Fabrication shops that weld steel frames, trailers and machine guards need a six-axis arc welding robot arm that stands on the floor beside the fixture. The buyer runs the cell and pays for its repairs. Its own fitters must be able to change motors, cables and parts damaged in an overrun, and set an axis to zero again, with hand tools and simple gauges.

The torch works inside box frames and round pipe joints, so nothing that feeds it may catch on the work or the clamps. Wire feeder and spool travel with the arm. Spatter, grinding dust and 5 to 45 °C are normal, often over two shifts. The controller and welding source stand apart.

The arm bolts to existing floor plates with four M16 anchors on a 335 mm square. Existing tools need a Ø62 mm spigot 6 mm high, eight M4 threads on Ø56 mm and a Ø4 mm dowel. Spools are 15 kg, to ISO 544, with bores of 50.5 to 53 mm.

The maker machines, cuts, folds, welds, paints and assembles. Foundries, forges, moulders, gear cutters, platers and drive makers are within reach.

| Target | Value |
|---|---|
| Payload at the tool face | 10 kg |
| Working radius, base axis to wrist centre | 2000 mm, within 10 mm |
| Base swing | at least 300° |
| Torch turn about its own axis | at least ±300° |
| Speed: base, shoulder and elbow / wrist / torch turn | 130 / 200 / 320 °/s |
| Repeatability | 0.1 mm |
| Mass with feeder and torch, without wire | at most 250 kg |
| Supply | 400 V |
| Protection of motors, plugs and gear spaces | IP54 |
| Volume | 300 a year |
| Making cost of the arm | about €15 000 |

**Design reasoning**

## What the reach and the load ask of each joint

The links set the radius: 180 mm from the base axis to the shoulder, 945 mm of lower arm, and a forearm 840 mm long that lies 240 mm above the elbow axis. That gives 180 + 945 + √(240² + 840²) = 1999 mm.

The worst standing case is the arm stretched level. The payload alone, held straight out at the tool face, puts 10 × 9.81 × 1.99 = 195 N m on the shoulder. With the links I estimate 1160 N m there and 320 N m at the elbow. Both figures have to be tested on the first arm. They decide most of what follows, since every kilogram far out is paid for twice.

## Keeping the torch cable off the work

A cable slung outside the forearm is cheap, but it catches on clamps and winds round the wrist. I run it through the middle instead. The roll joint has a 41 mm bore inside its sleeve and the torch joint a 40 mm bore inside its liner, for a 22 mm cable.

A forked wrist would close the sides of that way with two cheeks. I hold the wrist from one side only. The forearm steps aside into a blade that starts 78 mm from the centre line, so the cable lies open to the fitter. The price is an offset load and a forearm that has to resist twist. A screwed and dowelled side cover therefore closes it to a box.

## Where the heavy things sit

Motors at the wrist would need no belts. But moving the two 1.25 kg wrist motors from 373 and 434 mm behind the wrist to its centre adds 1.25 × 9.81 × (0.373 + 0.434) = 9.9 N m at the elbow, which has only 7 N m to spare. They stay in a hump at the forearm's root and drive through T5 belts.

The feeder sits behind the elbow, which keeps the torch cable short. Its roughly 8 kg, 190 mm behind the axis, also relieve the elbow by about 15 N m while the forearm is level. A full spool beside it would add 15 × 9.81 × (0.945 − 0.19) = 111 N m at the shoulder, where 65 N m is left. So the spool hangs on the turret, and a conduit bridges the moving gap.

## Six drives

All motors are 400 V servos for 3000 rpm, with brakes and absolute encoders.

The shoulder's 12 N m motor gives 12 × 121 = 1452 N m before losses. The reducer is rated at 1225 N m, against the 1160 needed. A spring or gas counterbalance would ease this, but it adds cost and a wearing part, so I leave it out. The brake holds 16 × 121 = 1936 N m. But each brake comes off with its motor, and the arm would fall on the fitter. Shoulder and elbow need a bolt-on lock across the joint that fits wherever the arm has stopped, with reserve over the estimated 1160 and 320 N m. Where it can grip the castings on both sides of the joint at every angle has still to be worked out.

The elbow's 3.18 N m motor gives 385 N m before losses and 327 N m after them, against 320. This is the tightest joint.

The base axis carries no weight in torque, but it takes the tilting moment, about 3300 N m by estimate. Its hollow cycloidal reducer allows 3920 N m and lets the harness rise through the middle.

For roll, 1.27 × 1.6 × 50 = 102 N m before losses becomes 71 rated. The payload 170 mm off the line needs 17 N m, and the forearm's sideways offset takes far less than the 54 left. The wrist bend is rated at 36 N m; the same payload takes 17 and leaves 19 for the wrist's weight, the torch's lever and acceleration. These two joints and the torch joint use hollow strain-wave units.

The torch joint's motor sits on the far side of the bend axis. Its belt turns a cross shaft through that axis, then a mitre pair and a 26 to 70 gear pair, all ahead of a 30 to 1 reducer. The gears therefore carry little torque and their play is divided by 30. In return the drive is coupled to the wrist bend, and the controller must correct for it.

## Castings, bar and sheet at 300 a year

The turret, lower arm, elbow, forearm and wrist body are sand cast in A356 aluminium and then machined. At this volume a pattern is affordable, while die casting tools of this size would eat the cost aim. Iron is cheaper, but with the same walls the lower arm would gain about 27 kg and put some 125 N m more on the shoulder. The base doesn't move, so there I take ductile iron.

The lower arm is a hollow box with 9 mm walls, 140 mm wide at its waist and 77 mm deep. Even the shoulder's full peak of 3060 N m would stress that section to less than 30 MPa. Fatigue at the edges of the arm's two windows has still to be worked out. Many cast walls have draft, and most machined faces carry 3 mm of stock.

Covers and most mounting plates are laser-cut. The feeder's box is folded from 1.5 mm steel sheet. Shafts and rings are turned, and the gears I design myself are hobbed and case hardened. Motors, reducers, pulleys, belts, mitre gears, the base axis's ground gears, bearings, seals, wire drive and torch are bought.

The feeder stands on a phenolic pad and the torch on a laminate ring with insulating bushes, so that welding current can't return through the bearings.

## Overruns that end in a cheap part

The base, shoulder and elbow have hard stops. Their posts are mild steel and meant to bend in an overrun at speed, because a new post costs far less than a casting or a reducer. For the shoulder and elbow I must still work out whether the post yields before its screws and the arm's cast dogs; if not, it has to be made thinner. The shoulder and elbow posts carry polyurethane buffers 3° beyond the range. At the shoulder a buffer stands 133 mm from the axis, so the resting arm loads it with 1160 / 0.133 = 8.7 kN. The roll, wrist and torch joints rely on the controller's limits.

## Cables that turn with the joints

Power, signals, welding current and gas enter at three sockets in the base and rise through a fixed tube of 62 mm bore. A plastic guide turns with the turret and gives them a rounded edge to leave over. The lines for the elbow, wrist and torch then loop outside the shoulder and elbow axes and climb inside the lower arm.

The four wrist leads share the roll sleeve with the torch cable and fill it to (22² + 2 × 6² + 2 × 5²) / 41² = 36%. Every motor lead ends in a plug, and split grommets go on afterwards, so the harness can be changed whole. The wire conduit needs 2.5 m, since its ends stand 2.1 m apart at full stretch.

## Building it and opening it again

The turret goes onto the base with its reducer. Then come the base motor, the shoulder drive, the lower arm and the elbow. Forearm and wrist are built on the bench and bolted on as one. The roll motor with its belt and cover follows, then the harness, the wrist motors, the other covers, feeder, spool and torch.

Diamond pins beside the round pilots clock the large reducers without fighting the pilots. For zeroing, the shoulder takes a Ø10 mm pin, and every other joint has a reamed Ø5 mm hole on each side for a gauge. Reamed together, forearm and side cover would stay a pair, and a damaged cover couldn't simply be replaced from stock. So each gets its dowel holes separately through one jig, which has to place them within 0.04 mm. The cover's are drilled 6.2 mm for the 6 mm dowels, and this slack of just over 0.09 mm all round takes both errors, 0.08 mm, so that any spare fits. How well screws and dowels then share the twist has to be tested.

## Check against the brief

- **Payload:** to be tested. The elbow has only 2% of continuous torque in hand by estimate, and the shoulder 6%, from which the conduit clips and loop guards still have to be taken.
- **Radius:** met. It is 1998 mm with the shoulder at its 88° limit.
- **Base swing:** met, 330°.
- **Torch turn:** met, ±360°. The cable's life in twist is to be tested.
- **Speeds:** met by ratio. At 3000 rpm the slowest of the three large joints makes 147 °/s, the wrist 225 and the torch joint 334.
- **Repeatability:** to be tested. The base gears' 0.05 mm of backlash comes to 0.05 / 103.75 / 36.75 × 2000 = 0.026 mm at full reach.
- **Mass:** to be tested. One estimate gives 221 kg without wire. A heavier one that counts the whole harness gives 244 kg, so the first arm must be weighed.
- **Supply:** met, all motors are 400 V.
- **IP54:** not met behind the base sockets, else to be tested on motors, plugs and gear spaces. The base, lower arm and junction box are open, so grinding dust reaches 400 V contacts. The socket backs and the battery board need one sealed hood over them all, since the board stands partly behind the power socket. How it seals ten lines, gas hose and the lower arm's earth lead among them and two only 2 mm apart, and passes the base's earth boss has still to be worked out.
- **5 to 45 °C:** to be tested. The torch liner's collar has 0.2 mm all round to swell.
- **Spatter and two shifts:** to be tested on the torch cable and wrist leads. A skirt shields the torch joint's reducer. How long reducers, belts and mitre gears last has to be worked out from a typical welding cycle before release.
- **Nothing that catches:** not met yet, and to be tested. The torch cable stays close to the centre line, but the wire conduit and the harness loops at shoulder and elbow hang free. The conduit must be clipped along the lower arm and each loop covered by a smooth guard; with the socket hood, these share the last 6 kg of the mass limit. How the conduit's slack and the loops move over the whole range has to be worked out first.
- **Floor, tool and spool fits:** met. The anchor holes stand on a 335 mm square. The tool face has the Ø62 mm spigot, 6 mm high, eight M4 threads on Ø56 mm and the Ø4 mm dowel. The spool hub is 50.2 mm, for bores from 50.5 mm.
- **Hand-tool repair and zeroing:** not met yet for the shoulder and elbow motors, else to be tested with a fitter.
- **Volume:** met by the choice of processes; none needs a tool that 300 a year can't carry.
- **Cost:** not costed. Parts and working hours must be added up against the €15 000 before release. Sand casting, the iron base, flat covers, catalogue drives and the missing counterbalance serve it.

Two more weak spots remain. The controller must keep the sum of shoulder and elbow angles above −95°, or the feeder nears the spool holder. The turret's thick ring at the base reducer may freeze unsound, so I'll section the first casting.

The model below doesn't have these changes yet. Joint locks, socket hood, conduit clips and loop guards all hold up its release.

design.py (build123d, millimetres) builds the pieces and their assembly, and ends with product, the parts list, where each made piece names the folder of its shop programs. Its other words: bodies: what moves as one, the first standing still; joins: how the copies of a body hold; joints: a tree, each at 0 in the pose drawn; stops: copies that meet at the end of a range; couples: gears, screws, belts and cables; cables: drawn only; order: each copy with the way it comes from, and how far; show: about six seconds of the product at work; stands: false if it is held, hung or bolted down; mounted: what a wall, door or bench holds; yearly: how many are made in a year; spec: the ratings, loads, sizes and flows of such a product; drives: what moves each axis; tools: tool points with their payload; unit: two parts of one bought reducer or screw. Part 1 of 5:

FILE: design.py
"""Six-axis arc welding robot with a hollow wrist: 10 kg payload, 2000 mm working radius."""

import math
from dataclasses import dataclass, replace
from functools import cache

from build123d import *


# ---------------------------------------------------------------- axes
SHOULDER_X, SHOULDER_Z = 180, 595
ARM_LENGTH = 945
ELBOW_RISE = 240  # J3 to the J4 line
FOREARM_LENGTH = 840  # J3 to J5, along the J4 line
POSE = {"J1": 0, "J2": -18, "J3": 18, "J4": 0, "J5": -4, "J6": 0}  # from arm upright, forearm square to it, torch hanging
TRAVEL = {"J1": (-165, 165), "J2": (-60, 88), "J3": (-88, 60), "J4": (-175, 175), "J5": (-215, 30), "J6": (-360, 360)}
# The controller also keeps J2 + J3 above -95 degrees, which leaves 70 mm between the feeder and the spool's holder (they would meet at -111), and takes 0.5 s to full speed.

# Base and turret are drawn about J1, the lower arm about J2, the elbow about J3, forearm and wrist about the wrist centre.
X, Y, Z, O = Vector(1, 0, 0), Vector(0, 1, 0), Vector(0, 0, 1), Vector(0, 0, 0)
J2 = Vector(SHOULDER_X, 0, SHOULDER_Z)
J3 = Vector(0, 0, ARM_LENGTH)
J4 = Vector(0, 0, ELBOW_RISE)
ON_ARM = Pos(J2) * Rot(0, POSE["J2"], 0)
ON_ELBOW = ON_ARM * Pos(J3) * Rot(0, POSE["J3"], 0)
ON_FOREARM = ON_ELBOW * Pos(FOREARM_LENGTH, 0, ELBOW_RISE)
ON_WRIST = ON_FOREARM * Rot(0, POSE["J5"], 0)

# ---------------------------------------------------------------- shop standards
DRAFT = 1.5
STOCK = 3  # on cast faces that are machined
LEAD_IN = 0.8
PLAY, FIT = 0.1, 0.04  # between the turning parts of a unit; off a spigot
PRESS, LIGHT_PRESS, SEAT_PLAY = 0.011, 0.01, 0.02  # on a shaft in a large and in a small bearing (k5); in a seat in which an outer ring slides (G7)
FLOAT, CLAMP_GAP = 0.5, 0.2  # beside a bearing that isn't the locating one; behind a piece that clamps a bearing's ring
CLIP_WALL, CLIP_WIDTH, CLIP_TAB = 3, 15, 15  # rubber-lined clips for the harness; the screw stands this far beside the bore
PITCH = {3: 0.5, 4: 0.7, 5: 0.8, 6: 1, 8: 1.25, 10: 1.5, 12: 1.75, 16: 2}
TAP_DRILL = {3: 2.5, 4: 3.3, 5: 4.2, 6: 5, 8: 6.8, 10: 8.5, 12: 10.2, 16: 14}
CLEAR = {3: 3.4, 4: 4.5, 5: 5.5, 6: 6.6, 8: 9, 10: 11, 12: 13.5, 16: 17.5}
CAP_HEAD = {3: (5.5, 2.5), 4: (7, 3), 5: (8.5, 4), 6: (10, 5), 8: (13, 6), 10: (16, 8), 12: (18, 10), 16: (24, 14)}  # ISO 4762: across, key
DRILL_POINT = 140
WASHER = {4: (4.3, 12, 1.6), 8: (8.4, 21, 4), 10: (10.5, 20, 2), 12: (13, 24, 2.5)}  # DIN 7349 for M4 and M8, else ISO 7089, 300 HV: bore, diameter, thickness
DIAMOND_PLAY, DIAMOND_PRESS = 0.05, 0.025  # a diamond pin: off its head, and on its shank, in H7 holes
DIAMOND_LAND, DIAMOND_SUNK = 1.5, 0.5  # the width of its two lands; its shank ends so far under the joint face
GAUGE_D, GAUGE_DEPTH = 5, 6  # a reamed hole on each side of a joint takes the two pins of the zeroing gauge
CUT, COMMON = Mode.SUBTRACT, Mode.INTERSECT


# ---------------------------------------------------------------- features
def across(axis):
    """The two directions in which places round an axis are measured."""
    return (Y, Z) if axis.X else (X, Z) if axis.Y else (X, Y)


def square_to(axis, at=O):
    return Plane(at, x_dir=across(axis)[0], z_dir=axis)


def side(y):
    """A sketch plane with x to the right and z up; it extrudes toward -y."""
    return Plane.XZ.offset(-y)


def polar(radius, angle):
    return radius * math.cos(math.radians(angle)), radius * math.sin(math.radians(angle))


def spots(centre, axis, places):
    u, v = across(axis)
    return [centre + u * a + v * b for a, b in places]


def ring(centre, axis, circle, count, first=0, skip=()):
    return spots(centre, axis, [polar(circle / 2, first + 360 * k / count) for k in range(count) if k not in skip])


def grid(us, vs):
    return [(u, v) for u in us for v in vs]


def block(xs, ys, zs, mode=Mode.ADD):
    with Locations((min(xs), min(ys), min(zs))):
        Box(abs(xs[1] - xs[0]), abs(ys[1] - ys[0]), abs(zs[1] - zs[0]), align=Align.MIN, mode=mode)


def turned(axis, profile, at=O, mode=Mode.ADD):
    """Revolves a closed profile of (diameter, place along the axis)."""
    with BuildSketch(Plane(at, x_dir=across(axis)[0], z_dir=across(axis)[0].cross(axis))) as half:
        with BuildLine():
            Polyline([(d / 2, h) for d, h in profile], close=True)
        make_face()
    revolve(half.sketch, Axis(at, axis), mode=mode)


def rod(axis, d, span, at=O, mode=Mode.ADD, bore=0):
    turned(axis, [(bore, span[0]), (d, span[0]), (d, span[1]), (bore, span[1])], at, mode)


def outline(corners, inset=0):
    """A face from corners (u, v) or (u, v, radius), drawn in by inset."""
    points = [Vector(c[0], c[1]) for c in corners]
    if sum(a.cross(b).Z for a, b in zip(points, points[1:] + points[:1])) < 0:
        return outline(corners[::-1], inset)
    turns = []
    for k, corner in enumerate(corners):
        come, go = (points[k] - points[k - 1]).normalized(), (points[(k + 1) % len(points)] - points[k]).normalized()
        bend = math.atan2(come.cross(go).Z, come.dot(go))
        inward = Z.cross(come + go).normalized()
        at = points[k] + inward * (inset / math.cos(bend / 2))
        r = max(corner[2] - math.copysign(1, bend) * inset, 0) if len(corner) > 2 and corner[2] else 0
        run = r * abs(math.tan(bend / 2))
        turns.append((at - come * run, at + inward * math.copysign(r / math.cos(bend / 2) - r, bend), at + go * run))
    edges = []
    for (_, _, last), (start, middle, end) in zip(turns[-1:] + turns, turns):
        if (start - last).length > 1e-6:
            edges.append(Edge.make_line(last, start))
        if (end - start).length > 1e-6:
            edges.append(Edge.make_three_point_arc(start, middle, end))
    return Face(Wire(edges))


def prism(plane, corners, depth, mode=Mode.ADD, taper=0, inset=0):
    """Extrudes an outline from a plane, with draft if it tapers."""
    if taper:
        loft([plane * outline(corners, inset), plane.offset(depth) * outline(corners, inset + depth * math.tan(math.radians(taper)))], ruled=True, mode=mode)
    else:
        extrude(plane * outline(corners, inset), depth, dir=plane.z_dir, mode=mode)


def oblong(us, vs, r=0):
    return [(us[0], vs[0], r), (us[1], vs[0], r), (us[1], vs[1], r), (us[0], vs[1], r)]


def tangent(point, centre, r, hand):
    """Where a line from a point touches a circle; hand 1 lies anticlockwise of the point, seen from the centre."""
    du, dv = point[0] - centre[0], point[1] - centre[1]
    u, v = polar(r, math.degrees(math.atan2(dv, du) + hand * math.acos(r / math.hypot(du, dv))))
    return centre[0] + u, centre[1] + v


def round_end(first, last, r, centre=(0, 0), toward=0):
    """Two corners that lead from one point round a circle to another; the circle's far side looks along the angle toward."""
    touches = [tangent(first, centre, r, 1), tangent(last, centre, r, -1)]
    corners = []
    for u, v in touches:
        half = ((math.degrees(math.atan2(v - centre[1], u - centre[0])) - toward + 180) % 360 - 180) / 2
        du, dv = polar(r / math.cos(math.radians(half)), toward + half)
        corners.append((centre[0] + du, centre[1] + dv, r))
    return corners


def edges_where(part, test):
    """The edges whose ends and middle all pass a test."""
    return [e for e in part.edges() if all(test(e @ t) for t in (0, 0.3, 0.5, 1))]


def near(a, b):
    return abs(a - b) < 0.01


def radial(p, axis, centre=O):
    return (p - centre).cross(axis).length


@dataclass(frozen=True)
class Holes:
    """A pattern of holes: their mouths, the way the tool goes, and "drill", "tap" or "ream"."""

    at: list
    way: Vector
    d: float
    depth: float
    kind: str = "drill"
    through: bool = True
    sink: tuple = None  # a counterbore: diameter, depth

    @property
    def drilled(self):
        """Depth of the drill's full diameter."""
        return self.depth + (0 if self.through else {"tap": 2 * PITCH.get(self.d, 0), "ream": 0.5, "drill": 0}[self.kind])

    @property
    def core(self):
        return {"tap": TAP_DRILL.get(self.d), "ream": self.d - 0.2, "drill": self.d}[self.kind]

    @property
    def profile(self):
        mouth = [(0, 0), (self.sink[0], 0), self.sink, (self.d, self.sink[1])] if self.sink else [(0, 0), (self.d, 0)]
        if self.through:
            return [*mouth, (self.d, self.depth), (0, self.depth)]
        point = self.core / 2 / math.tan(math.radians(DRILL_POINT / 2))
        return [*mouth, (self.d, self.depth), *([(self.core, self.depth), (self.core, self.drilled)] if self.kind != "drill" else []), (0, self.drilled + point)]

    def moved(self, by):
        return replace(self, at=[p + by for p in self.at])

    def only(self, *numbers):
        return replace(self, at=[self.at[k] for k in numbers])

    def but(self, *numbers):
        return replace(self, at=[p for k, p in enumerate(self.at) if k not in numbers])

    def clearance(self, grip, sink=None):
        """The holes for the screws of this tapped pattern in the piece that they clamp."""
        return Holes([p - self.way * grip for p in self.at], self.way, CLEAR[self.d], grip, sink=sink)

    def threads(self):
        return [{"male": False, "d": self.d, "pitch": PITCH[self.d], "from": p, "to": p + self.way * self.depth} for p in self.at]


def tapped(at, way, d, depth, through=False):
    return Holes(at, way, d, depth, "tap", through)


def reamed(at, way, d, depth):
    return Holes(at, way, d, depth, "ream", False)


def dowelled(at, way, d, depth):
    """The blind holes for a dowel in a joint face: in the piece that lies along way, and in the other."""
    return reamed([at], way, d, depth), reamed([at], -way, d, depth)


def gauge_hole(at, way):
    return reamed([Vector(at)], way, GAUGE_D, GAUGE_DEPTH)


def drill(*patterns):
    tools = []
    for holes in patterns:
        with BuildPart() as tool:
            turned(Z, holes.profile)
        tools += [square_to(holes.way, p) * tool.part for p in holes.at]
    if tools:
        add(tools, mode=CUT)


@dataclass(frozen=True)
class Seat:
    """A milled or bored round seat: the middle of its mouth, the way in, and its size."""

    at: Vector
    way: Vector
    d: float
    depth: float
    lead: float = LEAD_IN


def bore(*seats):
    with BuildPart() as tools:
        for s in seats:
            mouth = [(s.d + 2 * s.lead, 0), (s.d, s.lead)] if s.lead else [(s.d, 0)]
            turned(s.way, [(0, 0), *mouth, (s.d, s.depth), (0, s.depth)], s.at)
    add(tools.part, mode=CUT)


@dataclass(frozen=True)
class Turned:
    """A turned piece: where it starts on its axis, then its outside and its bore as steps of (diameter, end)."""

    axis: Vector
    start: float
    outside: tuple
    inside: tuple = ()
    edge: float = 0.5  # every outer corner is chamfered

    @property
    def end(self):
        return self.outside[-1][1]

    def contour(self, hand):
        """The outside (1) or the bore (-1) as points of (diameter, place)."""
        steps, points, begin = self.outside if hand > 0 else self.inside, [], self.start
        for k, (d, end) in enumerate(steps):
            less = d - 2 * hand * self.edge
            rises, falls = (not 0 <= n < len(steps) or hand * (d - steps[n][0]) > 2 * self.edge for n in (k - 1, k + 1))
            points += [(less, begin), (d, begin + self.edge)] if rises else [(d, begin)]
            points += [(d, end - self.edge), (less, end)] if falls else [(d, end)]
            begin = end
        return points or [(0, self.start), (0, self.end)]


def turn(shape, at=O, mode=Mode.ADD):
    turned(shape.axis, shape.contour(1) + shape.contour(-1)[::-1], at, mode)


@dataclass(frozen=True)
class Gear:
    module: float
    teeth: int
    shift: float = 0
    backlash: float = 0.1

    @property
    def pitch(self):
        return self.module * self.teeth

    @property
    def tip(self):
        return self.pitch + 2 * self.module * (1 + self.shift)

    @property
    def root(self):
        return self.tip - 4.5 * self.module

    def face(self):
        """The toothed outline, 20 degree involute, with a tooth at the angle 0."""
        alpha = math.radians(20)
        base = self.pitch / 2 * math.cos(alpha)
        involute = lambda r: math.tan(a := math.acos(min(base / r, 1))) - a
        half = (self.module * (math.pi / 2 + 2 * self.shift * math.tan(alpha)) - self.backlash) / self.pitch + involute(self.pitch / 2)
        low, high, edges = max(base, self.root / 2), self.tip / 2 + 0.05, []
        at = lambda r, k, hand: Vector(*polar(r, 360 * k / self.teeth + hand * math.degrees(half - involute(r))))
        for k in range(self.teeth):
            for hand in (-1, 1):
                edges.append(Edge.make_three_point_arc(*(at(r, k, hand) for r in (low, (low + high) / 2, high))))
                if low > self.root / 2:
                    edges.append(Edge.make_line(at(self.root / 2, k, hand), at(low, k, hand)))
            edges += [Edge.make_line(at(high, k, -1), at(high, k, 1)), Edge.make_line(at(self.root / 2, k, 1), at(self.root / 2, k + 1, -1))]
        shape = Face(Wire(edges))
        return shape if shape.normal_at().Z > 0 else -shape


BELT_PITCH, BELT_CORD, BELT_GROOVE = 5, 0.85, (2.65, 1.75, 1.25)  # T5, zero gap: pitch; pitch circle less the rim; a groove's width at rim and floor, and its depth


@dataclass(frozen=True)
class Pulley:
    teeth: int

    @property
    def tip(self):
        return round(self.teeth * BELT_PITCH / math.pi - BELT_CORD, 2)

    def face(self):
        """The grooved outline, with a land at the angle 0."""
        (wide, narrow, deep), r = BELT_GROOVE, self.tip / 2
        flank = [(r + 0.1, wide / 2 + 0.1 * (wide - narrow) / 2 / deep), (r - deep, narrow / 2)]
        groove = [(reach, -half) for reach, half in flank] + flank[::-1]
        return outline([polar(reach, 360 * (k + 0.5) / self.teeth + math.degrees(math.asin(half / reach))) for k in range(self.teeth) for reach, half in groove])


def cut_teeth(gear, axis, span):
    """Cuts the gaps between the teeth out of a turned blank."""
    gaps = Face(Wire.make_circle(gear.tip / 2 + 1), [gear.face().outer_wire()])
    extrude(square_to(axis, axis * span[0]) * gaps, span[1] - span[0], dir=axis, mode=CUT)


# ================================================================ base
FOOT, FOOT_R, FOOT_Z = 416, 30, (6, 27)
PAD, PAD_TOP, SOLE = 64, 34, 96  # the raised corners above and below
ANCHOR_SQUARE = 335
CONE_D, NECK_D, NECK_Z, BASE_TOP = 398, 326, 195, 262
BASE_WALL, DECK_Z = 8, 236
BOX_REAR, BOX_HALF, BOX_Z = -282, 112, (18, 200)
BEAD = 9  # the box's floor and roof stand out as beads this thick
BOX_PAD = (-270, -157), (34, 171), 5  # the raised panel on each side
HORN = [(-265, 105, 3), (-217, 105, 3), (-265, 52, 3)], 250  # three-cornered blocks on the roof
STOP_X, STOP_HALF, STOP_Z = (-242, -192), 45, (224, 270)
EYE, EYE_D = Vector(-263, 0, 272), 32  # boss for a lifting eye
FRONT_RIB = 204, 22, 100  # reach, half width, height
J1_CARRIER_D, J1_CARRIER_CIRCLE, J1_CARRIER_Z, J1_BORE = 184, 142, 259, 71
PLATE_X = BOX_REAR + 2  # the machined face for the connector plate

J1_CARRIER_TAPS = tapped(ring(Z * J1_CARRIER_Z, Z, J1_CARRIER_CIRCLE, 9, 30), Z, 12, 22)
J1_CARRIER_HOLES = J1_CARRIER_TAPS.clearance(J1_CARRIER_Z - DECK_Z)
TUBE_TAPS = tapped(ring(Z * DECK_Z, Z, 88, 4, 45), Z, 5, 10)
ANCHOR_HOLES = Holes(spots(Z * PAD_TOP, Z, grid(*[(-ANCHOR_SQUARE / 2, ANCHOR_SQUARE / 2)] * 2)), -Z, 18, PAD_TOP)  # for M16 anchors
FOOT_DOWELS = Holes(spots(O, Z, grid([ANCHOR_SQUARE / 2], (-132, 132))), Z, 12, 14, "ream", False)  # 12 H7
EYE_TAP = tapped([EYE], -Z, 12, 22)
STOP_TAPS = tapped(spots(Z * STOP_Z[0], Z, grid([sum(STOP_X) / 2], (-30, 30))), -Z, 16, 24)
STOP_DOWEL = dowelled(Vector(sum(STOP_X) / 2, 0, STOP_Z[0]), -Z, 12, 15.5)
J1_DOWEL = dowelled(ring(Z * J1_CARRIER_Z, Z, J1_CARRIER_CIRCLE, 1, 10)[0], -Z, 10, 12.5)
DRAIN_Z, DRAIN_O_RING = 249, (10, 2)  # old grease leaves J1 through the carrier and the deck
DRAIN_PORT = Holes([Vector(0, 76, J1_CARRIER_Z)], -Z, 8.5, J1_CARRIER_Z - DRAIN_Z + 5, through=False)
DRAIN_TAP = tapped([Vector(0, NECK_D / 2, DRAIN_Z)], -Y, 10, 15)
DRAIN_WAY = Holes(DRAIN_TAP.at, -Y, DRAIN_TAP.core, NECK_D / 2 - DRAIN_PORT.at[0].Y, through=False)
BASE_GAUGE = gauge_hole((20, 161, DRAIN_Z), -Y)
PLATE_TAPS = tapped(spots(X * PLATE_X, X, grid((-100, 0, 100), (30, 188))), X, 5, 10)
BASE_SEAT = Seat(Z * BASE_TOP, -Z, J1_CARRIER_D, BASE_TOP - J1_CARRIER_Z)
BASE_BORE = Seat(Z * DECK_Z, Z, 70, J1_CARRIER_Z - DECK_Z)
DECK_FACE_D = 170
BASE_EARTH_TAP = replace(tapped([Vector(-246, 60, 50)], X, 5, 12), sink=(12, 1))  # on a boss in the box, faced bare


@cache
def base_room():
    """The hollow of pedestal and box, open below, above and behind."""
    wall = 2 * BASE_WALL
    with BuildPart() as room:
        turned(Z, [(0, FOOT_Z[0]), (CONE_D - wall, FOOT_Z[0]), (CONE_D - wall, FOOT_Z[1]), (NECK_D - wall, NECK_Z), (NECK_D - wall, DECK_Z - 13), (NECK_D - 3 * wall, DECK_Z + 3),
                   (DECK_FACE_D + 16, DECK_Z + 3), (DECK_FACE_D - 4, DECK_Z - STOCK), (BASE_BORE.d - 2 * STOCK, DECK_Z - STOCK), (BASE_BORE.d - 2 * STOCK, BASE_TOP + STOCK), (0, BASE_TOP + STOCK)])
        inner = BOX_HALF - BASE_WALL
        prism(Plane.YZ.offset(BOX_REAR + 18), oblong((-inner, inner), (BOX_Z[0] + BEAD, BOX_Z[1] - BEAD), 8), -BOX_REAR - 118)
        prism(Plane.YZ.offset(BOX_REAR), oblong((-inner + 12, inner - 12), (BOX_Z[0] + 22, BOX_Z[1] - 22), 10), 20)
        earth = BASE_EARTH_TAP.at[0]
        prism(Plane.YZ.offset(earth.X), oblong((earth.Y - 9, earth.Y + 9), (BOX_Z[0], earth.Z + 9), 8), 20, CUT)
    return room.part


@cache
def base_casting():
    half = FOOT / 2
    with BuildPart() as base:
        prism(Plane.XY.offset(FOOT_Z[0]), oblong((-half, half), (-half, half), FOOT_R), FOOT_Z[1] - FOOT_Z[0], taper=DRAFT)
        fillet(base.faces().sort_by(Axis.Z)[-1].edges(), 3)
        turned(Z, [(0, FOOT_Z[1]), (CONE_D, FOOT_Z[1]), (NECK_D, NECK_Z), (NECK_D - 3, BASE_TOP + STOCK), (0, BASE_TOP + STOCK)])
        fillet(edges_where(base, lambda p: near(p.Z, FOOT_Z[1]) and near(radial(p, Z), CONE_D / 2)), 6)
        for turn in range(0, 360, 90):
            corner = Plane.XY.rotated((0, 0, turn)).offset(FOOT_Z[0])
            prism(corner, [(half, half, FOOT_R), (half - PAD, half, 3), (half - PAD, half - PAD + 10, 8), (half - PAD + 10, half - PAD, 8), (half, half - PAD, 3)], PAD_TOP + STOCK - FOOT_Z[0], taper=DRAFT)
            prism(corner.offset(-FOOT_Z[0] - STOCK), [(half, half, FOOT_R), (half - SOLE, half, 3), (half - SOLE, half - 46, 6), (half - 46, half - SOLE, 6), (half, half - SOLE, 3)], FOOT_Z[0] + STOCK)
        prism(Plane.XY.offset(FOOT_Z[1] - 4), oblong((140, FRONT_RIB[0]), (-FRONT_RIB[1], FRONT_RIB[1]), 18), FRONT_RIB[2] - FOOT_Z[1], taper=8)

        # connector box
        block((BOX_REAR, -100), (-BOX_HALF, BOX_HALF), BOX_Z)
        for z in (BOX_Z[0], BOX_Z[1] - BEAD):
            prism(Plane.YZ.offset(BOX_REAR), oblong((-BOX_HALF - 4, BOX_HALF + 4), (z, z + BEAD + 0.5 * (z < 50)), 3.5), -BOX_REAR - 100)
        for hand in (-1, 1):
            prism(Plane((0, hand * BOX_HALF, 0), X, Y * hand), oblong(BOX_PAD[0], [-hand * z for z in BOX_PAD[1]], 12), BOX_PAD[2], taper=20)
            prism(Plane.XY.offset(BOX_Z[1]), [(x, hand * y, r) for x, y, r in HORN[0]], HORN[1] - BOX_Z[1], taper=DRAFT)
        prism(Plane.XY.offset(BOX_Z[1]), oblong((STOP_X[0] + 2, STOP_X[1] - 2), (-STOP_HALF, STOP_HALF), 6), STOP_Z[0] + STOCK - BOX_Z[1], taper=DRAFT)
        prism(Plane.XY.offset(BOX_Z[1]), oblong((EYE.X, -150), (-9, 9)), STOP_Z[0] - 4 - BOX_Z[1], taper=DRAFT)
        turned(Z, [(0, BOX_Z[1]), (EYE_D + 2, BOX_Z[1]), (EYE_D - 1, EYE.Z - 3), (EYE_D - 7, EYE.Z), (0, EYE.Z)], X * EYE.X)
        add(base_room(), mode=CUT)
    return base.part


def make_base():
    half = FOOT / 2
    with BuildPart() as base:
        add(base_casting())
        block((-half - 1, half + 1), (-half - 1, half + 1), (-STOCK - 1, 0), CUT)
        for u, v in grid((-1, 1), (-1, 1)):
            rod(Z, 2 * PAD - 20, (PAD_TOP, PAD_TOP + STOCK + 1), Vector(u, v, 0) * (half - PAD / 2 + 4), CUT)
        rod(Z, NECK_D, (BASE_TOP, BASE_TOP + STOCK + 1), mode=CUT)
        rod(Z, DECK_FACE_D + 10, (DECK_Z - STOCK - 1, DECK_Z), mode=CUT)
        block(STOP_X, (-STOP_HALF, STOP_HALF), (STOP_Z[0], STOP_Z[0] + STOCK + 1), CUT)
        block((BOX_REAR - 1, PLATE_X), (-half, half), (0, BOX_Z[1] + 1), CUT)
        bore(BASE_SEAT, BASE_BORE)
        drill(J1_CARRIER_HOLES, TUBE_TAPS, ANCHOR_HOLES, FOOT_DOWELS, EYE_TAP, STOP_TAPS, STOP_DOWEL[0], J1_DOWEL[0], PLATE_TAPS, BASE_EARTH_TAP, BASE_GAUGE, DRAIN_WAY)
        drill(DRAIN_TAP, DRAIN_PORT)
    return base.part


# ================================================================ hard stops of J2 and J3
# Each is a mild steel post on its reducer's flange, with a buffer on either side for the two dogs that are cast on the lower arm.
# A buffer bears the arm's weight, and the post the motor's peak torque too; in an overrun at speed the post bends, as at J1, and is replaced.
# One hardened dowel under the post leads its shear into the flange; its other end clocks the reducer on the casting.
OVERRUN = 3  # degrees beyond each end of the range, where a dog meets its buffer
STOP_SCREW_ANGLE, STOP_FOOT_ANGLE, STOP_GAP = 15, 28, 0.5  # to each side of the post; from the reducer's case


@dataclass(frozen=True)
class ArmStop:
    """Drawn about its joint's axis, out along x."""

    angle: float  # at which it stands
    circle: float  # of the reducer's screws
    screws: tuple  # the numbers of the two that also hold the stop
    dowel: float
    dowel_depth: float  # of its hole in the foot
    foot: float  # thickness
    post: float  # thickness
    buffer: tuple  # diameter, height, thread and length of its stud
    buffer_at: tuple  # radius, y

    def pair(self, centre, spread, angle=0):
        return spots(centre, Y, [polar(self.circle / 2, angle + hand * spread) for hand in (-1, 1)])

    def middle(self, centre, angle=0):
        return ring(centre, Y, self.circle, 1, angle)

    @property
    def reach(self):
        return self.buffer_at[0] + self.buffer[0] / 2

    @property
    def tap(self):
        return tapped([Vector(*self.buffer_at, self.post / 2)], -Z, self.buffer[2], self.post, True)


J2_STOP = ArmStop(195, 274, (6, 7), 12, 18.5, 18, 34, (40, 20, 8, 12), (133, 196))
J3_STOP = ArmStop(90, 175, (2, 3), 8, 13.5, 15, 22, (32, 16, 6, 8), (98, 160))


# ================================================================ turret
SKIRT_D, SKIRT_Z, DUST_RING_D = 306, 263, 300
RIM_D, RIM_Z = 390, (328, 348)
DRUM_D, DRUM_TOP = 336, 418
RIM_LUGS = (-118, -65, 65, 118)
LUG_ROWS = [(RIM_Z[0], 222, 16.5), (355, 221, 15.8), (356, 196, 15.7), (370, 165, 15.3)]  # height, reach, half width
J1_PINION, J1_GEAR = Gear(2.5, 25, 0, 0.025), Gear(2.5, 83, 0, 0.025)  # the reducer maker's ground pair
J1_MOTOR_ANGLE, J1_MOTOR_Z = 248, 467
J1_MOTOR = Vector(*polar((J1_PINION.pitch + J1_GEAR.pitch) / 2, J1_MOTOR_ANGLE), 0)
MOTOR_BOSS_D, MOTOR_PAD_SIDE, MOTOR_PAD_Z = 104, oblong((-82, 82), (-82, 82), 10), 443
PLUG_Y, PLUG_Z = -186, 382
DISC_D, DISC_Y = 316, (35, 120)
DISC_BOSS_D, DISC_BOSS_FLAT, J2_PAD_D, J2_MOTOR_Y = 228, 110, 212, 22
SLOPE = 191  # the shoulder's front edge runs up at 45 degrees, along x = z - SLOPE
WEB_Y = (38, 98)  # under the disc
HEEL_X, HEEL_R = (56, 120), (12, 24)  # the part of the web that stands on the deck
CROSS_RIB_X, CROSS_RIB_Y = (86, 100), (-106, DISC_Y[0] + 6)
DECK_FILLET = 10  # round the foot of heel and cross rib
EAR_Y = (72, 96)
EAR = [(40, 476), (40, 618), (-70, 618, 12), (-70, 530, 30), (-25, 476, 20)]
EAR_PAD = (-64, 14), (538, 602)
EAR_EYE, EAR_EYE_D = Vector(6, 71, 664), 46
MARK_Y, MARK_R, MARK_TOP = (94, 118), 190, 211  # the zero mark's lug on the disc; a pin through it enters the arm's block when the arm stands upright
J1_CASE_D, J1_CASE_Z, J1_THROAT = 250, 306, 216
J1_BEARING, J1_BEARING_Z = (80, 100, 10), 398  # 6816
J1_SEAL = (70, 85, 6)
J2_CASE_D, J2_FLANGE_D, J2_CASE_Y = 244, 294, 84
BIG_SPIGOT, BIG_CIRCLE = 130, 165
TRUNK_D = 38  # the harness's bundle, as it is spread in a gland's insert
TURRET_CLIP, TURRET_CLIP_D = Vector(0, 130, 454), 33  # grips the bundle on the deck
MOTOR_PAD_BACK, LEAD_CLIP_D = J1_MOTOR.Y + MOTOR_PAD_SIDE[2][1], 20
LEAD_CLIP = Vector(0, MOTOR_PAD_BACK + CLIP_WALL + LEAD_CLIP_D / 2, (MOTOR_PAD_Z + J1_MOTOR_Z) / 2)  # holds the four leads of J1 and J2 over the cable guide

J1_CASE_TAPS = tapped(ring(Z * J1_CASE_Z, Z, 233, 14), Z, 10, 21)
J1_MOTOR_TAPS = tapped(ring(J1_MOTOR + Z * J1_MOTOR_Z, Z, BIG_CIRCLE, 4, 45), -Z, 10, J1_MOTOR_Z - MOTOR_PAD_Z, True)
J2_MOTOR_TAPS = tapped(ring(J2 + Y * J2_MOTOR_Y, Y, BIG_CIRCLE, 4, 45), Y, 10, 24.5)
J2_CASE_TAPS, J2_RIB_SCREWS = tapped(ring(J2 + Y * DISC_Y[1], Y, J2_STOP.circle, 12), -Y, 12, 31), (7, 11)
J2_CASE_WAYS = Holes(J2_CASE_TAPS.but(*J2_RIB_SCREWS).at, -Y, J2_CASE_TAPS.core, DISC_Y[1] - DISC_Y[0])  # the tap drill goes through, but where a rib stands in front
J2_CASE_DOWEL = reamed(J2_STOP.middle(J2 + Y * DISC_Y[1], J2_STOP.angle), -Y, J2_STOP.dowel, 22.5)  # pins reducer and stop to the disc
J2_PLUG_TAPS = tapped(ring(J2 + Y * J2_MOTOR_Y, Y, 196, 2, 90), Y, 10, 22, True)  # grease in and out
J1_PLUG_TAP = tapped([Vector(J1_MOTOR.X, PLUG_Y, PLUG_Z)], Y, 10, 26, True)
J1_OUTLET_TAP = tapped([Vector(-100, 60, DRUM_TOP)], -Z, 10, 12, True)  # lets air and old grease out
TURRET_CLIP_TAP = tapped([TURRET_CLIP - Vector(TURRET_CLIP_D / 2 + CLIP_TAB, 0, TURRET_CLIP_D / 2 + CLIP_WALL)], -Z, 6, 11)
LEAD_CLIP_TAP = tapped([LEAD_CLIP - Vector(LEAD_CLIP_D / 2 + CLIP_TAB, LEAD_CLIP_D / 2 + CLIP_WALL, 0)], -Y, 6, 11)
GUIDE_TAPS = tapped(spots(Z * DRUM_TOP, Z, [polar(54, angle) for angle in (135, 215)]), -Z, 4, 8.2)
DOG_TAPS = tapped(spots(Z * RIM_Z[0], Z, grid((172, 204), [0])), Z, 12, 27)
DOG_DOWEL = dowelled(Vector(188, 0, RIM_Z[0]), Z, 10, 12.5)
EAR_TAPS = tapped(spots(Y * EAR_Y[1], Y, grid((-50, 2), (552, 588))), -Y, 8, EAR_Y[1] - EAR_Y[0], True)
EAR_EYE_TAP = tapped([EAR_EYE], -Z, 12, 22)
MARK_HOLES = Holes(spots(J2 + Y * MARK_Y[0], Y, grid([0], (MARK_R - 20, MARK_R))), Y, 10, MARK_Y[1] - MARK_Y[0], "ream")
TURRET_GAUGE = gauge_hole((BASE_GAUGE.at[0].X, 152.5, 274), -Y)
J1_CASE_SEAT = Seat(Z * (J1_CASE_Z - 6), Z, J1_CASE_D, 6)
J1_THROAT_SEAT = Seat(Z * J1_CASE_Z, Z, J1_THROAT, 32, 1.5)
J1_BEARING_SEAT = Seat(Z * J1_BEARING_Z, Z, J1_BEARING[1] + SEAT_PLAY, J1_BEARING[2] + FLOAT)  # the outer ring floats: the reducer locates its input
J1_BEARING_RELIEF = Seat(J1_BEARING_SEAT.at + Z * J1_BEARING_SEAT.depth, Z, 93, 1, 0)  # keeps shoulder and seal off the inner ring
J1_SEAL_SEAT = Seat(J1_BEARING_RELIEF.at + Z * J1_BEARING_RELIEF.depth, Z, J1_SEAL[1], J1_SEAL[2])
J1_MOUTH = Seat(J1_SEAL_SEAT.at + Z * J1_SEAL[2], Z, 73, 2.5, 0)
J1_MOTOR_SEAT = Seat(J1_MOTOR + Z * J1_MOTOR_Z, -Z, BIG_SPIGOT, 6)
J2_MOTOR_SEAT = Seat(J2 + Y * J2_MOTOR_Y, Y, BIG_SPIGOT, J2_PLUG_TAPS.depth)
J2_CASE_SEAT = Seat(J2 + Y * DISC_Y[1], -Y, J2_CASE_D, DISC_Y[1] - J2_CASE_Y + 2)


@cache
def turret_room():
    """The J1 gear chamber, open below, at the top and under the motor."""
    with BuildPart() as room:
        lip = J1_CASE_SEAT.at.Z
        turned(Z, [(0, SKIRT_Z - STOCK), (280, SKIRT_Z - STOCK), (280, lip - 14), (268, lip), (J1_CASE_D - 2 * STOCK, lip), (J1_CASE_D - 2 * STOCK, J1_CASE_Z - STOCK), (J1_THROAT - 2 * STOCK, J1_CASE_Z - STOCK),
                   (J1_THROAT - 2 * STOCK, 334), (290, 338), (312, 352), (312, 398), (298, 406), (140, 406), (124, J1_BEARING_Z), (J1_MOUTH.d - 2 * STOCK, J1_BEARING_Z), (J1_MOUTH.d - 2 * STOCK, DRUM_TOP), (0, DRUM_TOP)])
        rod(Z, 80, (356, J1_MOTOR_Z + STOCK), J1_MOTOR)
    return room.part


@cache
def shoulder_room():
    """The J2 grease chamber between motor and reducer."""
    with BuildPart() as room:
        d, mouth, floor = J2_CASE_D - 2 * STOCK, BIG_SPIGOT - 2 * STOCK, J2_MOTOR_Y + J2_MOTOR_SEAT.depth
        turned(Y, [(0, J2_MOTOR_Y - STOCK), (mouth, J2_MOTOR_Y - STOCK), (mouth, floor), (d - 16, floor), (d - 4, 50), (d - 4, J2_CASE_Y - 6), (d, J2_CASE_Y - 2), (d, DISC_Y[1] + STOCK), (0, DISC_Y[1] + STOCK)], J2)
        for p in J2_MOTOR_TAPS.at:
            turned(Y, [(0, J2_MOTOR_SEAT.depth), (30, J2_MOTOR_SEAT.depth), (20, J2_MOTOR_TAPS.drilled + 5), (0, J2_MOTOR_TAPS.drilled + 5)], p, CUT)
    return room.part


@cache
def turret_casting():
    r, centre = DISC_D / 2, (J2.X, J2.Z)
    heel, toe = (150, 150 + SLOPE), (J2.X + r * math.sqrt(0.5), J2.X + r * math.sqrt(0.5) + SLOPE)
    with BuildPart() as turret:
        turned(Z, [(0, SKIRT_Z - STOCK), (SKIRT_D, SKIRT_Z - STOCK), (SKIRT_D + 4, RIM_Z[0]), (RIM_D, RIM_Z[0]), (RIM_D, RIM_Z[1] - 2), (DRUM_D + 3, RIM_Z[1] + 2), (DRUM_D, DRUM_TOP), (0, DRUM_TOP)])
        fillet([e for e in turret.edges().filter_by(GeomType.CIRCLE) if e.center().Z > RIM_Z[0] + 1], 5)
        deck = Plane.XY.offset(DRUM_TOP)
        prism(deck, [(HEEL_X[i], WEB_Y[k], HEEL_R[k]) for i, k in ((0, 0), (1, 0), (1, 1), (0, 1))], J2.Z - 60 - DRUM_TOP)
        prism(deck, oblong(CROSS_RIB_X, CROSS_RIB_Y), 2 * DECK_FILLET)
        fillet(edges_where(turret, lambda p: near(p.Z, DRUM_TOP) and p.X > 0), DECK_FILLET)
        for angle in RIM_LUGS:
            loft([Plane.XY.rotated((0, 0, angle)).offset(z) * outline(oblong((156, reach), (-half, half), 3)) for z, reach, half in LUG_ROWS], ruled=True)
        prism(Plane.XY.offset(RIM_Z[0] - STOCK), oblong((160, 218), (-17, 17), 4), 39, taper=DRAFT)
        turned(Z, [(0, -19), (24, -19), (20, 0), (0, 0)], TURRET_CLIP_TAP.at[0])

        # the J1 motor's boss and pad
        turned(Z, [(0, RIM_Z[1] - 4), (MOTOR_BOSS_D, RIM_Z[1] - 4), (MOTOR_BOSS_D, MOTOR_PAD_Z - 4), (MOTOR_BOSS_D + 10, MOTOR_PAD_Z), (0, MOTOR_PAD_Z)], J1_MOTOR)
        prism(square_to(Z, J1_MOTOR + Z * MOTOR_PAD_Z), MOTOR_PAD_SIDE, J1_MOTOR_Z + STOCK - MOTOR_PAD_Z)
        turned(Y, [(0, PLUG_Y), (34, PLUG_Y), (38, PLUG_Y + 2), (42, PLUG_Y + 20), (0, PLUG_Y + 20)], Vector(J1_MOTOR.X, 0, PLUG_Z))

        # the shoulder disc on its web and ribs
        front, back = DISC_Y
        turned(Y, [(0, J2_MOTOR_Y - STOCK), (J2_PAD_D, J2_MOTOR_Y - STOCK), (J2_PAD_D + 2, J2_MOTOR_Y + 1), (DISC_BOSS_D - 5, J2_MOTOR_Y + 1), (DISC_BOSS_D, J2_MOTOR_Y + 4), (DISC_BOSS_D + 2, front - 2), (DISC_BOSS_D + 8, front), (DISC_D - 16, front), (DISC_D - 6, front + 2),
                   (DISC_D - 1, front + 8), (DISC_D, front + 20), (DISC_D, back + STOCK), (0, back + STOCK)], J2)
        block((J2.X - r, J2.X + r), (J2_MOTOR_Y, front - 2), (J2.Z + DISC_BOSS_FLAT, J2.Z + r), CUT)
        prism(side(WEB_Y[1]), [(CROSS_RIB_X[0], DRUM_TOP - 8), (heel[0] - 30, DRUM_TOP - 8), (heel[0] - 30, heel[1] + 10), (heel[0] + 10, heel[1] + 10), (toe[0] - 1, toe[1] - 1), centre, (CROSS_RIB_X[0], J2.Z - 60)], WEB_Y[1] - WEB_Y[0])
        prism(side(front + 4), [(heel[0] - 20, heel[1] + 10), (heel[0] + 10, heel[1] + 10), (DRUM_TOP - SLOPE - 8, DRUM_TOP - 8), (DRUM_TOP - SLOPE - 24, DRUM_TOP + 0.5, 3), (heel[0] - 20, DRUM_TOP + 0.5)], 120)
        slant = Plane((heel[0], 0, heel[1]), x_dir=(1, 0, 1), z_dir=(-1, 0, 1))
        prism(slant, [(20, front + 6), (20, -82), (80, -82, 20), (215, front - 16, 20), (250, front + 1), (250, front + 6)], 15)
        end, root = CROSS_RIB_Y
        prism(Plane.YZ.offset(CROSS_RIB_X[0]), [(root, DRUM_TOP - 4), (root, 528), (-20, 512, 20), (end, 505, 12), (end, DRUM_TOP - 4)], CROSS_RIB_X[1] - CROSS_RIB_X[0])
        prism(side(MARK_Y[1]), [(J2.X - 28, J2.Z + r - 8), (J2.X + 28, J2.Z + r - 8), (J2.X + 11, J2.Z + MARK_TOP, 13), (J2.X - 11, J2.Z + MARK_TOP, 13)], MARK_Y[1] - MARK_Y[0])
        prism(side(back - 2), [(centre[0] + u, centre[1] + v, 6) for u, v in (polar(r - 12, -82), polar(r + 36, -79), polar(r + 36, -66), polar(r - 12, -62))], 30)

        # the ear for spool bracket and lifting eye
        prism(side(EAR_Y[1] - 1), EAR, EAR_Y[1] - 1 - EAR_Y[0])
        prism(side(EAR_Y[1] + STOCK), oblong(*EAR_PAD, 10), 6)
        turned(Z, [(0, 600), (EAR_EYE_D - 8, 600), (EAR_EYE_D, 604), (EAR_EYE_D, EAR_EYE.Z - 3), (EAR_EYE_D - 6, EAR_EYE.Z), (0, EAR_EYE.Z)], Vector(EAR_EYE.X, EAR_EYE.Y, 0))
        block((EAR_EYE.X, 50), (58, 90), (606, EAR_EYE.Z - 4))
        add([turret_room(), shoulder_room()], mode=CUT)
    return turret.part


def make_turret():
    with BuildPart() as turret:
        add(turret_casting())
        rod(Z, RIM_D, (SKIRT_Z - STOCK - 1, SKIRT_Z), mode=CUT)
        rod(Z, RIM_D, (SKIRT_Z, SKIRT_Z + 4), mode=CUT, bore=DUST_RING_D)
        block((158, 220), (-20, 20), (RIM_Z[0] - STOCK - 1, RIM_Z[0]), CUT)
        prism(square_to(Z, J1_MOTOR + Z * J1_MOTOR_Z), MOTOR_PAD_SIDE, STOCK + 1, CUT, inset=-1)
        rod(Y, J2_PAD_D + 2, (J2_MOTOR_Y - STOCK - 1, J2_MOTOR_Y), J2, CUT)
        rod(Y, DISC_D + 2, (DISC_Y[1], DISC_Y[1] + STOCK + 1), J2, CUT)
        block((EAR_PAD[0][0] - 1, EAR_PAD[0][1] + 1), (EAR_Y[1], EAR_Y[1] + STOCK + 1), (EAR_PAD[1][0] - 1, EAR_PAD[1][1] + 1), CUT)
        bore(J1_CASE_SEAT, J1_THROAT_SEAT, J1_BEARING_SEAT, J1_BEARING_RELIEF, J1_SEAL_SEAT, J1_MOUTH, J1_MOTOR_SEAT, J2_MOTOR_SEAT, J2_CASE_SEAT)
        drill(J2_CASE_WAYS)
        drill(J1_CASE_TAPS, J1_MOTOR_TAPS, J2_MOTOR_TAPS, J2_CASE_TAPS, J2_CASE_DOWEL, J2_PLUG_TAPS, J1_PLUG_TAP, J1_OUTLET_TAP, TURRET_CLIP_TAP, LEAD_CLIP_TAP, GUIDE_TAPS,
              DOG_TAPS, DOG_DOWEL[0], EAR_TAPS, EAR_EYE_TAP, MARK_HOLES, TURRET_GAUGE)
    return turret.part


# ================================================================ lower arm
ARM_ROWS = [  # height, half width, near face, far face
    (0, 115, 230, 316), (40, 115, 230, 316), (100, 109, 229, 315), (170, 98, 226, 311), (260, 86, 222, 305), (360, 77, 218, 299), (460, 71, 214, 293),
    (560, 70, 210, 287), (660, 73, 205, 282), (750, 79, 201, 277), (830, 84, 198, 274), (900, 86, 198, 274), (ARM_LENGTH, 86, 198, 274)]
ARM_EDGES = 11, 22  # radii along the near and the far face
ARM_PARTING, ARM_WALL = 246, 9
ARM_WINDOWS = [(70, 306, 220), (60, 668, 205)]  # diameter, height, depth of the face
J2_OUTPUT_D, J2_OUTPUT_Y, J3_OUTPUT_D, J3_OUTPUT_Y = 200, 176, 130, 144
ARM_PILOT = 4
HUB_D, HUB_FLOOR, HUB_CUP, HUB_RIM = 220, 198, 150, (180, 319)
TOP_D, TOP_FLOOR, TOP_CUP, TOP_RIM = 158, 164, 100, (124, 277)
ARM_BLOCK = (-25, 25), (161, 210), 146  # the zero mark's block: across, height, its face
BLOCK_CORE_D, BLOCK_CORE_Y = (28, 32), (174, 240)  # it is cored out from inside the arm

J2_OUTPUT_TAPS = tapped(ring(Y * J2_OUTPUT_Y, Y, 120, 12, 15), -Y, 12, 23)
J3_OUTPUT_TAPS = tapped(ring(J3 + Y * J3_OUTPUT_Y, Y, 74, 8, 22.5), -Y, 10, 20)
J2_OUTPUT_HOLES = J2_OUTPUT_TAPS.clearance(HUB_FLOOR - J2_OUTPUT_Y, (26, 2))
J3_OUTPUT_HOLES = J3_OUTPUT_TAPS.clearance(TOP_FLOOR - J3_OUTPUT_Y, (22, 2))
HUB_COVER_TAPS = tapped(ring(Y * HUB_RIM[1], Y, 165, 6), -Y, 5, 10)
TOP_COVER_TAPS = tapped(ring(J3 + Y * TOP_RIM[1], Y, 112, 4, 45), -Y, 5, 10)
J2_DOWEL, J3_DOWEL = dowelled(Vector(0, J2_OUTPUT_Y, 84), Y, 12, 12.5), dowelled(J3 + Vector(0, J3_OUTPUT_Y, -53), Y, 10, 12.5)
BLOCK_HOLE = reamed([Vector(0, ARM_BLOCK[2], MARK_R)], Y, MARK_HOLES.d, 18)
ARM_GAUGE = gauge_hole(J3 + Vector(-78, 154, 0), X)
ARM_EARTH_TAP = replace(tapped([Vector(0, HUB_FLOOR, -30)], -Y, 5, 11), sink=(12, 1))  # faced bare
HUB_SEAT = Seat(Y * (J2_OUTPUT_Y - ARM_PILOT), Y, J2_OUTPUT_D, ARM_PILOT)
TOP_SEAT = Seat(J3 + Y * (J3_OUTPUT_Y - ARM_PILOT), Y, J3_OUTPUT_D, ARM_PILOT)
ARM_RELIEFS = [Seat(seat.at, Y, d, ARM_PILOT + 5, 0) for seat, d in ((HUB_SEAT, 80), (TOP_SEAT, 46))]  # cast in the middle of each joint face
ARM_CLAMP_HOLES = [Holes(ring(relief.at + Y * relief.depth, Y, circle, 4, 45), Y, CLEAR[6], floor - relief.at.Y - relief.depth)  # by these it is bolted to its fixture
                   for relief, circle, floor in zip(ARM_RELIEFS, (44, 24), (HUB_FLOOR, TOP_FLOOR))]
ARM_STUDS = grid((-39, 39), [818])  # two small bosses under the elbow
DOG_FILLET = 10  # round the foot of the J2 dog that stands on the arm's near wall

ARM_DOGS = [  # each with its stop, its hub's seat, the angle at which the post meets it, and the side on which it lies
    (stop, seat, stop.angle + sense * (end + hand * OVERRUN), sense * hand)
    for joint, stop, seat, sense in (("J2", J2_STOP, HUB_SEAT, 1), ("J3", J3_STOP, TOP_SEAT, -1)) for end, hand in zip(TRAVEL[joint], (-1, 1))]


def arm_section(row, wall, half=False):
    """The arm's cross-section; its flanks lean in from the parting."""
    z, w, front, back = row[0], row[1] - wall, row[2] + wall, row[3] - wall
    lean = math.tan(math.radians(DRAFT))
    flank = [(w - lean * (ARM_PARTING - front), front, max(ARM_EDGES[0] - wall, 4)), (w, ARM_PARTING), (w - lean * (back - ARM_PARTING), back, ARM_EDGES[1] - wall)]
    other = [(0, back), (0, front)] if half else [(-x, *rest) for x, *rest in flank[::-1]]
    return Plane.XY.offset(z) * outline([*flank, *other])


def dog_plane(seat, angle):
    """The parting, with its origin on a hub's axis and x at this angle."""
    return Plane((0, ARM_PARTING, seat.at.Z), x_dir=X.rotate(Axis.Y, -angle), z_dir=-Y)


def dog_side(stop, hand):
    """A buttress from the hub out past the buffer."""
    (r, y), (d, height, *_) = stop.buffer_at, stop.buffer
    face = stop.post / 2 + height - (ARM_PARTING - y) * math.tan(math.radians(DRAFT))
    return [(r - d, hand * face), (stop.reach + 1, hand * face, 4), (r + d / 4, hand * (face + d / 2), 12), (r / 2, hand * (face + d))]


def arm_body(wall=0):
    """The outer body, or with a wall the room inside it."""
    with BuildPart() as arm:
        loft([arm_section(row, wall) for row in ARM_ROWS])
        for row, way in ((ARM_ROWS[0], Y), (ARM_ROWS[-1], -Y)):
            revolve(arm_section(row, wall, True), Axis(Z * row[0], way), 180)
    return arm.part


@cache
def arm_room():
    with BuildPart() as room:
        add(arm_body(ARM_WALL))
        for at, (d, y), cup in ((O, HUB_RIM, HUB_CUP), (J3, TOP_RIM, TOP_CUP)):
            turned(Y, [(0, y - 18), (d - 8, y - 18), (d - 2, y), (0, y)], at, CUT)
            rod(Y, cup, (y - 30, y + STOCK), at)
        for at, d, floor, row in ((O, HUB_D - 26, HUB_FLOOR, ARM_ROWS[0]), (J3, TOP_D - 22, TOP_FLOOR, ARM_ROWS[-1])):
            turned(Y, [(0, floor), (d - 14, floor), (d, floor + 7), (d, row[2] + 20), (0, row[2] + 20)], at)
        for d, z, y in ARM_WINDOWS:
            rod(Y, d, (y - 4, y + 20), Z * z)
        (tip, root), (floor, mouth) = BLOCK_CORE_D, BLOCK_CORE_Y
        turned(Y, [(0, floor), (tip - 8, floor), (tip, floor + 4), (root, mouth), (0, mouth)], Z * (sum(ARM_BLOCK[1]) / 2))
    return room.part


@cache
def arm_casting():
    with BuildPart() as arm:
        add(arm_body())
        for at, d, seat, row in ((O, HUB_D, HUB_SEAT, ARM_ROWS[0]), (J3, TOP_D, TOP_SEAT, ARM_ROWS[-1])):
            turned(Y, [(0, seat.at.Y - STOCK), (d - 3, seat.at.Y - STOCK), (d, row[2] + 8), (0, row[2] + 8)], at)
        for at, (d, y) in ((O, HUB_RIM), (J3, TOP_RIM)):
            turned(Y, [(0, y - 15), (d + 1, y - 15), (d, y + STOCK), (0, y + STOCK)], at)
        width, height, y = ARM_BLOCK
        prism(side(ARM_ROWS[3][2] + 4), oblong(width, height, 6), ARM_ROWS[3][2] + 4 - y, taper=DRAFT)
        for at in spots(Y * ARM_ROWS[-1][2], Y, ARM_STUDS):
            turned(Y, [(0, -3), (7, -3), (12, 4), (0, 4)], at)
        for stop, seat, angle, hand in ARM_DOGS:
            prism(dog_plane(seat, angle), dog_side(stop, hand), ARM_PARTING - seat.at.Y - STOCK, taper=DRAFT)
            if stop is J2_STOP and hand < 0:
                fillet([e for e in arm.edges(Select.NEW) if e.bounding_box().min.Y > ARM_ROWS[3][2] and radial(e @ 0.5, Y) > HUB_D / 2 + 1], DOG_FILLET)
        for relief in ARM_RELIEFS:
            turned(Y, [(0, -STOCK), (relief.d + 4, -STOCK), (relief.d, relief.depth), (0, relief.depth)], relief.at, CUT)
        add(arm_room(), mode=CUT)
    return arm.part


def make_lower_arm():
    with BuildPart() as arm:
        add(arm_casting())
        for at, d, seat, (rim, y) in ((O, HUB_D, HUB_SEAT, HUB_RIM), (J3, TOP_D, TOP_SEAT, TOP_RIM)):
            rod(Y, d + 2, (seat.at.Y - STOCK - 1, seat.at.Y), at, CUT)
            rod(Y, rim + 4, (y, y + STOCK + 1), at, CUT)
        bore(HUB_SEAT, TOP_SEAT)
        drill(J2_OUTPUT_HOLES, J3_OUTPUT_HOLES, HUB_COVER_TAPS, TOP_COVER_TAPS, J2_DOWEL[0], J3_DOWEL[0], BLOCK_HOLE, ARM_GAUGE, ARM_EARTH_TAP, *ARM_CLAMP_HOLES)
    return arm.part


# ================================================================ elbow
ELBOW_D, ELBOW_Y = 220, (20, 95)
SHELF_X, SHELF_Y, SHELF_Z = (-132, 70), (-80, 91), (86, 102)
RISER_SIDE, RISER_Z = oblong((-90, 26), (-44, 74), 8), (104, 124)
NOSE = (227, SHELF_Z[0] - 2), (263, 112)  # the junction box's slanted chin
BARREL_D, BARREL_X = 204, (63, 290)
JUNCTION_REAR, JUNCTION_HALF, JUNCTION_TOP = BARREL_X[0] + 2, 80, 186
BARREL_RIBS, BARREL_RIB_TOP = (86, 168), 348
J4_BELT = Pulley(30), Pulley(48)
J4_MOTOR = Vector(0, -152, ELBOW_RISE)
WING_X, WING_Y, WING_HALF = (BARREL_X[0], 102), -192, 62  # the belt housing beside the barrel
J3_CASE_D, J3_FLANGE_D, J3_CASE_Y = 160, 190, 68
J4_WALL_X, J4_FIXED_D = (250, 266), 122
JUNCTION_WINDOW, JUNCTION_BACK_WINDOW = ((116, 231), (101, 168)), ((90, 174), (101, 160))
REAR_WAY, REAR_WAY_D = Vector(JUNCTION_REAR, -53, 122), 32  # passes the wrist motors' plugs
FLOOR_WAY, FLOOR_WAY_D = Vector(104, -28, NOSE[0][1]), 40  # passes the J3 motor's plugs
JUNCTION_BLOCK = (176, 228), (44, JUNCTION_HALF - 10), (104, 136)
JUNCTION_COVER = [(100, 90, 4), (226, 90, 4), (250, 110, 4), (250, 174, 4), (100, 174, 4)]
J3_PLATE_SIDE = [(*polar(r, a + turn), 12) for turn in range(0, 360, 90) for r, a in ((97, 34), (97, 56))]
J4_PLATE_SIDE = oblong((-38, 38), (-56, 56), 8)
ELBOW_CLIP, ELBOW_CLIP_D = Vector(107.5, 122, 123), 24  # holds both trunks behind the junction box
J3_PLUG_Y, J3_PLATE_O_RING = 52, (100, 2)

J3_CASE_TAPS = tapped(ring(Y * ELBOW_Y[1], Y, J3_STOP.circle, 12, 15), -Y, 8, 19)
J3_CASE_DOWEL = reamed(J3_STOP.middle(Y * ELBOW_Y[1], J3_STOP.angle), -Y, J3_STOP.dowel, 14.5)  # pins reducer and stop to the elbow
J3_PLATE_TAPS = tapped(spots(Y * ELBOW_Y[0], Y, grid((-61, 61), (-61, 61))), Y, 6, 12)
J4_FIXED_TAPS = tapped(ring(J4 + X * J4_WALL_X[1], X, 106, 12, 15), X, 6, 13)
J4_FIXED_HOLES = J4_FIXED_TAPS.clearance(J4_WALL_X[1] - J4_WALL_X[0], (12, 2))
J4_PLATE_TAPS = tapped(spots(J4_MOTOR + X * WING_X[1], X, grid((-16, 16), (-48, 48))), -X, 5, 10)
BELT_COVER_TAPS = tapped([*ring(J4 + X * BARREL_X[0], X, 180, 6, 0, (3,)), *spots(J4_MOTOR + X * BARREL_X[0], X, grid([-29], (-51, 51)))], X, 5, 10)
BELT_COVER_DOWELS = Holes(ring(J4 + X * BARREL_X[0], X, 180, 2, 90), X, 5, 8, "ream", False)
JUNCTION_COVER_TAPS = tapped(spots(-Y * (JUNCTION_HALF + 1), Y, [(110, 165), (243, 167), (107, 97), (240, 115)]), Y, 4, 7.5)
JUNCTION_BLOCK_TAPS = tapped(spots(Y * JUNCTION_BLOCK[1][1], Y, grid((182, 223), [120])), Y, 4, 10, True)
RISER_TAPS = tapped(spots(Z * RISER_Z[0], Z, grid((-68, 8), (-26, 56))), -Z, 8, 13)
SHELF_TAPS = tapped(spots(Z * SHELF_Z[1], Z, grid([-115], (-45, 0))), -Z, 8, SHELF_Z[1] - SHELF_Z[0], True)
BARREL_RIB_TAPS = tapped(spots(Z * BARREL_RIB_TOP, Z, grid(BARREL_RIBS, (-42, 42))), -Z, 6, 10)
J3_CASE_SEAT = Seat(Y * ELBOW_Y[1], -Y, J3_CASE_D, ELBOW_Y[1] - J3_CASE_Y + 2)
J3_PLATE_SEAT = Seat(Y * ELBOW_Y[0], Y, J3_PLATE_O_RING[0], 14, 0)
J3_PLATE_RECESS = Seat(J3_PLATE_SEAT.at, Y, J3_PLATE_O_RING[0] + 1.6 * J3_PLATE_O_RING[1], 3, 0.5)  # squeezes the O-ring on the plate's pilot by a fifth
J3_PLUG_TAPS = [tapped([Y * J3_PLUG_Y - way * (ELBOW_D / 2)], way, 10, 14) for way in (Z, X)]  # grease in from below and out behind
J3_GREASE_WAYS = [Holes(taps.at, taps.way, taps.core, 38) for taps in J3_PLUG_TAPS]
ELBOW_CLIP_TAP = tapped([ELBOW_CLIP + Vector(-ELBOW_CLIP_D / 2 - CLIP_WALL, 0, ELBOW_CLIP_D / 2 + CLIP_TAB)], -X, 6, 10, True)
J4_FIXED_SEAT = Seat(J4 + X * (J4_WALL_X[1] + 4), -X, J4_FIXED_D, 4)
ELBOW_GAUGES = gauge_hole((-ELBOW_D / 2, 84, 0), X), gauge_hole(J4 + Vector(BARREL_X[1] - 10, BARREL_D / 2, 0), -Y)  # for J3 and J4


@cache
def barrel_room():
    """The barrel's bore with the belt chamber, open at both ends."""
    with BuildPart() as room:
        rear, (wall, face) = BARREL_X[0] - STOCK, J4_WALL_X
        turned(X, [(0, rear), (166, rear), (166, 85), (186, 101), (186, wall - 8), (170, wall), (84, wall), (84, face + 4), (140, face + 4), (150, face), (176, face), (184, face + 6), (184, BARREL_X[1] + STOCK), (0, BARREL_X[1] + STOCK)], J4)
        prism(square_to(X, J4 + X * rear), [(WING_Y + 7, -38, 14), (-50, -50), (-50, 50), (WING_Y + 7, 38, 14)], WING_X[1] - 9 - rear)
        rod(X, 60, (rear, WING_X[1] + STOCK), J4_MOTOR)
    return room.part


@cache
def junction_room():
    """The junction box under the barrel, with its windows and cable ways."""
    half = JUNCTION_HALF - 10
    with BuildPart() as room:
        prism(side(half), [(JUNCTION_REAR + 10, SHELF_Z[1] - 5, 6), (NOSE[0][0] - 2, SHELF_Z[1] - 5, 6), (NOSE[1][0] - 10, NOSE[1][1] + 6, 6), (NOSE[1][0] - 10, JUNCTION_TOP), (JUNCTION_REAR + 10, JUNCTION_TOP)], 2 * half)
        prism(side(-half + 1), oblong(*JUNCTION_WINDOW, 6), 16)
        prism(side(JUNCTION_HALF), oblong(*JUNCTION_BACK_WINDOW, 14), 11)
        rod(X, REAR_WAY_D, (0, 15), REAR_WAY)
        rod(Z, FLOOR_WAY_D, (0, 18), FLOOR_WAY)
        rod(X, BARREL_D - 2, BARREL_X, J4, CUT)
    return room.part


@cache
def elbow_room():
    """The J3 grease chamber."""
    with BuildPart() as room:
        d, (front, back) = J3_CASE_D - 2 * STOCK, ELBOW_Y
        turned(Y, [(0, front - STOCK), (J3_PLATE_SEAT.d - 2 * STOCK, front - STOCK), (J3_PLATE_SEAT.d - 2 * STOCK, front + 12), (d - 12, front + 18), (d - 6, J3_CASE_Y - 6), (d, J3_CASE_Y - 2), (d, back + STOCK), (0, back + STOCK)])
    return room.part
